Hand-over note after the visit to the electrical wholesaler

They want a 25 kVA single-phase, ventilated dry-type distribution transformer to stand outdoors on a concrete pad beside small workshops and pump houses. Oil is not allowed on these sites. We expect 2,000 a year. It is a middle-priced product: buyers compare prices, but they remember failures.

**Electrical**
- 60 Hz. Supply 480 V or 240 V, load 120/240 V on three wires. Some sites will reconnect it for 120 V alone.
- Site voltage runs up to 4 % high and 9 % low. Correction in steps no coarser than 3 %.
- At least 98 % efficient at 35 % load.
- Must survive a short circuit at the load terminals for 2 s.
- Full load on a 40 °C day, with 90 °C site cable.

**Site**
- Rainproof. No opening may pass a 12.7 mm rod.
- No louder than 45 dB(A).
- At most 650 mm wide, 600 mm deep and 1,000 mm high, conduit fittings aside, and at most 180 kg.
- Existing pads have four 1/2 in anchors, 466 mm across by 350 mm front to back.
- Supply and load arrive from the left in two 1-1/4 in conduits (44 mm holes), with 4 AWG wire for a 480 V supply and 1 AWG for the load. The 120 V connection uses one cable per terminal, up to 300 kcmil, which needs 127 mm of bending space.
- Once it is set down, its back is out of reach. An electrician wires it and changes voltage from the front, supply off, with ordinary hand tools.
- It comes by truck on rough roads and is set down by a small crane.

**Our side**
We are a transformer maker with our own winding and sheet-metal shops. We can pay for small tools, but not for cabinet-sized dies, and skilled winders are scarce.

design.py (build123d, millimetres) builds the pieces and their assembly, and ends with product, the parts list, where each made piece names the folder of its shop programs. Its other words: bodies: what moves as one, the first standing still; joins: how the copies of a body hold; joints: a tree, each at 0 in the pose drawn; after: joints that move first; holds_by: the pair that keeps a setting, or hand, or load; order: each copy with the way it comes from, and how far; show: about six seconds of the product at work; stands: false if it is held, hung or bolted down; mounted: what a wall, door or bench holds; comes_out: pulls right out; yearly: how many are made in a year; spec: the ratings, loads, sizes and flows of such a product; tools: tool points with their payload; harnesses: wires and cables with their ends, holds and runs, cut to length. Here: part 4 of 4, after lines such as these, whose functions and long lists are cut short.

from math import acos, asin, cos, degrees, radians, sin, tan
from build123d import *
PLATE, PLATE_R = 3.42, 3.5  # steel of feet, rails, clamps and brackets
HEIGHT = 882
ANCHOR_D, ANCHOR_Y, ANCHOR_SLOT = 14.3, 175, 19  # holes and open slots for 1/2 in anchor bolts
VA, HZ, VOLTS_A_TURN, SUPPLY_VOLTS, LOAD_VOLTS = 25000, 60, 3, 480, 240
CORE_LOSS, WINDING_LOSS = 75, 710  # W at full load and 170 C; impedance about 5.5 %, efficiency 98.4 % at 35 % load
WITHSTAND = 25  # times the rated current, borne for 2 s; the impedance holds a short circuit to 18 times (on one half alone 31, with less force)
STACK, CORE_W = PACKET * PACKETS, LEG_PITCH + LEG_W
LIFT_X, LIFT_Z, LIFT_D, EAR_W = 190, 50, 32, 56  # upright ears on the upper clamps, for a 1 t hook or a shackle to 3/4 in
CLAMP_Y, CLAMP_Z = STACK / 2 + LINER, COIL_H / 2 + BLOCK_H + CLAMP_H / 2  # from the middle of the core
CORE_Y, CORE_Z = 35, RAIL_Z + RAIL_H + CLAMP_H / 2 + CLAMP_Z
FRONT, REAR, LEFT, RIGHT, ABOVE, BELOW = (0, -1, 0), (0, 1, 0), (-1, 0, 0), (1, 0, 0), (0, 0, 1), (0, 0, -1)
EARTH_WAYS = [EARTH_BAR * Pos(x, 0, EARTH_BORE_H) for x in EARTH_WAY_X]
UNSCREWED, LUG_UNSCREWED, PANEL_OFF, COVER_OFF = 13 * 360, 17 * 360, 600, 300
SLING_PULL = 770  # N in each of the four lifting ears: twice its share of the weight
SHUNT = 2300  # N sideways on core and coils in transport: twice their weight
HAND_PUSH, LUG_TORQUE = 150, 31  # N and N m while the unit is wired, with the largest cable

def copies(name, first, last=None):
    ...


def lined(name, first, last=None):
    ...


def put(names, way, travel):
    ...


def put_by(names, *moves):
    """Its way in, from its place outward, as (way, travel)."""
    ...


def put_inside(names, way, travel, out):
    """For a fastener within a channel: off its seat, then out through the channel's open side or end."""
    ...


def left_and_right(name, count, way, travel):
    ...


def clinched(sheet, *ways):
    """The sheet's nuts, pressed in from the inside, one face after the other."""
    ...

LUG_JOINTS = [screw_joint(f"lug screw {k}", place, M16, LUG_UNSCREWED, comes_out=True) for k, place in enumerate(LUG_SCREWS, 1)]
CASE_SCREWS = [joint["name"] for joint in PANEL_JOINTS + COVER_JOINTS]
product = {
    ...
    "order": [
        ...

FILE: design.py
        *left_and_right("Mount nut", 4, BELOW, 20),  # one turn past snug squeezes the rubber by a tenth; it is drawn free
        put_by(["Earth bolt-2"], (ABOVE, 45), (FRONT, 120)),
        put(["Earth nut-2"], BELOW, 30),
        *[{"group": f"elbow {n}", "steps": [{"put": copies("Conduit elbow", n)}, put(copies("Hub seal", n), RIGHT, 30)]} for n in (1, 2)],
        {"group": "cleat bracket", "steps": [{"put": ["Cleat bracket-1"]}, put_inside(copies("Clip stud", 8, 9), BELOW, 20, RIGHT)]},
        {"group": "left wall", "steps": [
            {"put": ["Left side-1"]},
            *clinched("Left side-1", REAR, FRONT, RIGHT),
            put(copies("Earth stud", 1, 2) + copies("Clip stud", 1, 2) + copies("Cleat bracket stud", 1, 2), LEFT, 40),
            put(["Earth bar-1"], RIGHT, 50),
            put(copies("Earth nut", 3, 4), RIGHT, 30),
            put(["@elbow 1", "@elbow 2"], LEFT, 30),
            put(copies("Conduit lock nut", 1, 2), RIGHT, 50),
            put(["@cleat bracket"], RIGHT, 50),
            put(copies("Cleat bracket nut", 1, 2), RIGHT, 80),
        ]},
        put(["@left wall"], LEFT, 80),
        {"group": "right wall", "steps": [{"put": ["Right side-1"]}, *clinched("Right side-1", REAR, FRONT, LEFT), put(copies("Clip stud", 6, 7), RIGHT, 20)]},
        put(["@right wall"], RIGHT, 80),
        put(copies("Side screw", 1, 3), LEFT, 30),
        put(copies("Side screw", 4, 6), RIGHT, 30),
        put(["Grille-1"], FRONT, 30),
        put(["Grille-2"], REAR, 30),
        put(copies("Grille screw", 1, 2), FRONT, 30),
        put(copies("Grille screw", 3, 4), REAR, 30),
        put(["Access panel-2"], REAR, 30),
        put(copies("Panel screw", 9, 16), REAR, 30),
        {"group": "front hood", "steps": [{"put": ["Weathershield-1"]}, put(["Left cheek-1", "Right cheek-1"], REAR, 60)]},
        {"group": "rear hood", "steps": [{"put": ["Weathershield-2"]}, put(["Left cheek-2", "Right cheek-2"], FRONT, 60)]},
        put(["@front hood"], FRONT, 60),
        put(["@rear hood"], REAR, 60),
        put(copies("Hood screw", 1, 2), LEFT, 30),
        put(copies("Hood screw", 3, 4), RIGHT, 30),
        put(["Top cover-1"], ABOVE, 60),
        put(copies("Cover screw", 1, 2), LEFT, 30),
        put(copies("Cover screw", 3, 4), RIGHT, 30),
        # On site, through the open front alone: the wires are pulled in, bent, cut, stripped and clamped, the load's first, which lie behind the supply's
        put(copies("Gland seal", 1, 2), REAR, 30),
        put(copies("Gland nut", 1, 2), REAR, 30),
        put(["Load conduit-1"], REAR, 40),  # the gland nuts are tightened after
        put(copies("Lug screw", 1, 4), FRONT, 70),
        put_by(lined("Load cleat", 1), (ABOVE, 12), (RIGHT, 50), (FRONT, 140)),  # each clip is opened, closed round its wires and set on its stud
        put_by(["Clip nut-9"], (ABOVE, 30), (RIGHT, 50), (FRONT, 140)),
        put(["Supply conduit-1"], REAR, 40),
        put_by(copies("Earth screw", 1, len(EARTH_WAYS)), (RIGHT, 30), (FRONT, 120)),
        put(copies("Lug screw", 5, 8), FRONT, 70),
        put_by(lined("Supply cleat", 1), (ABOVE, 12), (RIGHT, 30), (FRONT, 140)),
        put_by(["Clip nut-8"], (ABOVE, 15), (FRONT, 140)),
        *[put_by(names, (way, 45), (FRONT, 100)) for first, last, way in ((1, 2, RIGHT), (3, 5, ABOVE), (6, 7, LEFT))
          for names in (lined("Cable clip", first, last), copies("Clip nut", first, last))],
        put(["Access panel-1"], FRONT, 60),
        put(copies("Panel screw", 1, 8), FRONT, 60),
        put(["Nameplate-1", "Warning label-1", "Hood label-1"], FRONT, 60),
        put(["Warning label-2"], ABOVE, 20),
    ],
    "show": [
        {"move": dict.fromkeys(CASE_SCREWS, UNSCREWED), "seconds": 1},
        {"move": {"front panel": PANEL_OFF, "cover": COVER_OFF}, "seconds": 1.5},
        {"move": {joint["name"]: 4 * 360 for joint in LUG_JOINTS}, "seconds": 1},
        {"move": {joint["name"]: 0 for joint in LUG_JOINTS}, "seconds": 1},
        {"move": {"front panel": 0, "cover": 0}, "seconds": 1.5},
        {"move": dict.fromkeys(CASE_SCREWS, 0), "seconds": 0.5},
    ],
    "stands": False,  # anchored to its pad
    "mounted": copies("Foot", 1, 2),
    "spec": {
        "size": [None, None, HEIGHT],
        "grams": 140000,
        "volts": SUPPLY_VOLTS, "amps": round(VA / SUPPLY_VOLTS), "hz": HZ, "ka": round(WITHSTAND * VA / LOAD_VOLTS / 1000, 1), "bil_kv": 10,
        "watts_lost": CORE_LOSS + WINDING_LOSS, "cooling": "AN", "ip": 23,
        "mates": [["Cable lug-5", "lug M8"], ["Cable lug-1", "lug M8"], ["Ring terminal-3", "lug M6"], ["Earth stud-1", "stud M6"],
                  *[[copy, f"holes {2 * ANCHOR_Y}"] for copy in copies("Foot", 1, 2)]],
        "loads": [{"on": f"Upper core clamp-{k}", "newtons": SLING_PULL, "way": ABOVE,
                   "at": [s * LIFT_X, CORE_Y + t * (CLAMP_Y + PLATE / 2), CORE_Z + CLAMP_Z + LIFT_Z + LIFT_D / 2]} for k, t in ((1, -1), (2, 1)) for s in (-1, 1)]
                 + [{"on": "Core leg-1", "newtons": SHUNT, "way": RIGHT, "at": [-CORE_W / 2, CORE_Y, CORE_Z]}]
                 + [{"on": f"Cable lug-{k}", "newtons": HAND_PUSH, "way": REAR} for k in (3, 5)]
                 + [{"on": copy, "newtons": HAND_PUSH, "way": way} for copy, way in (("Tap tab-1", BELOW), ("Tap bolt-3", BELOW), ("Tap bolt-3", FRONT))]
                 + [{"joint": "lug screw 5", "newton_metres": LUG_TORQUE}],
        # Core and coils lift out once cover, both panels, cables, braid and mount bolts are off
        "swap": {"pull": ABOVE, "grip": "Upper core clamp-1", "release": "cover", "live": False, "tools": True},
    },
}
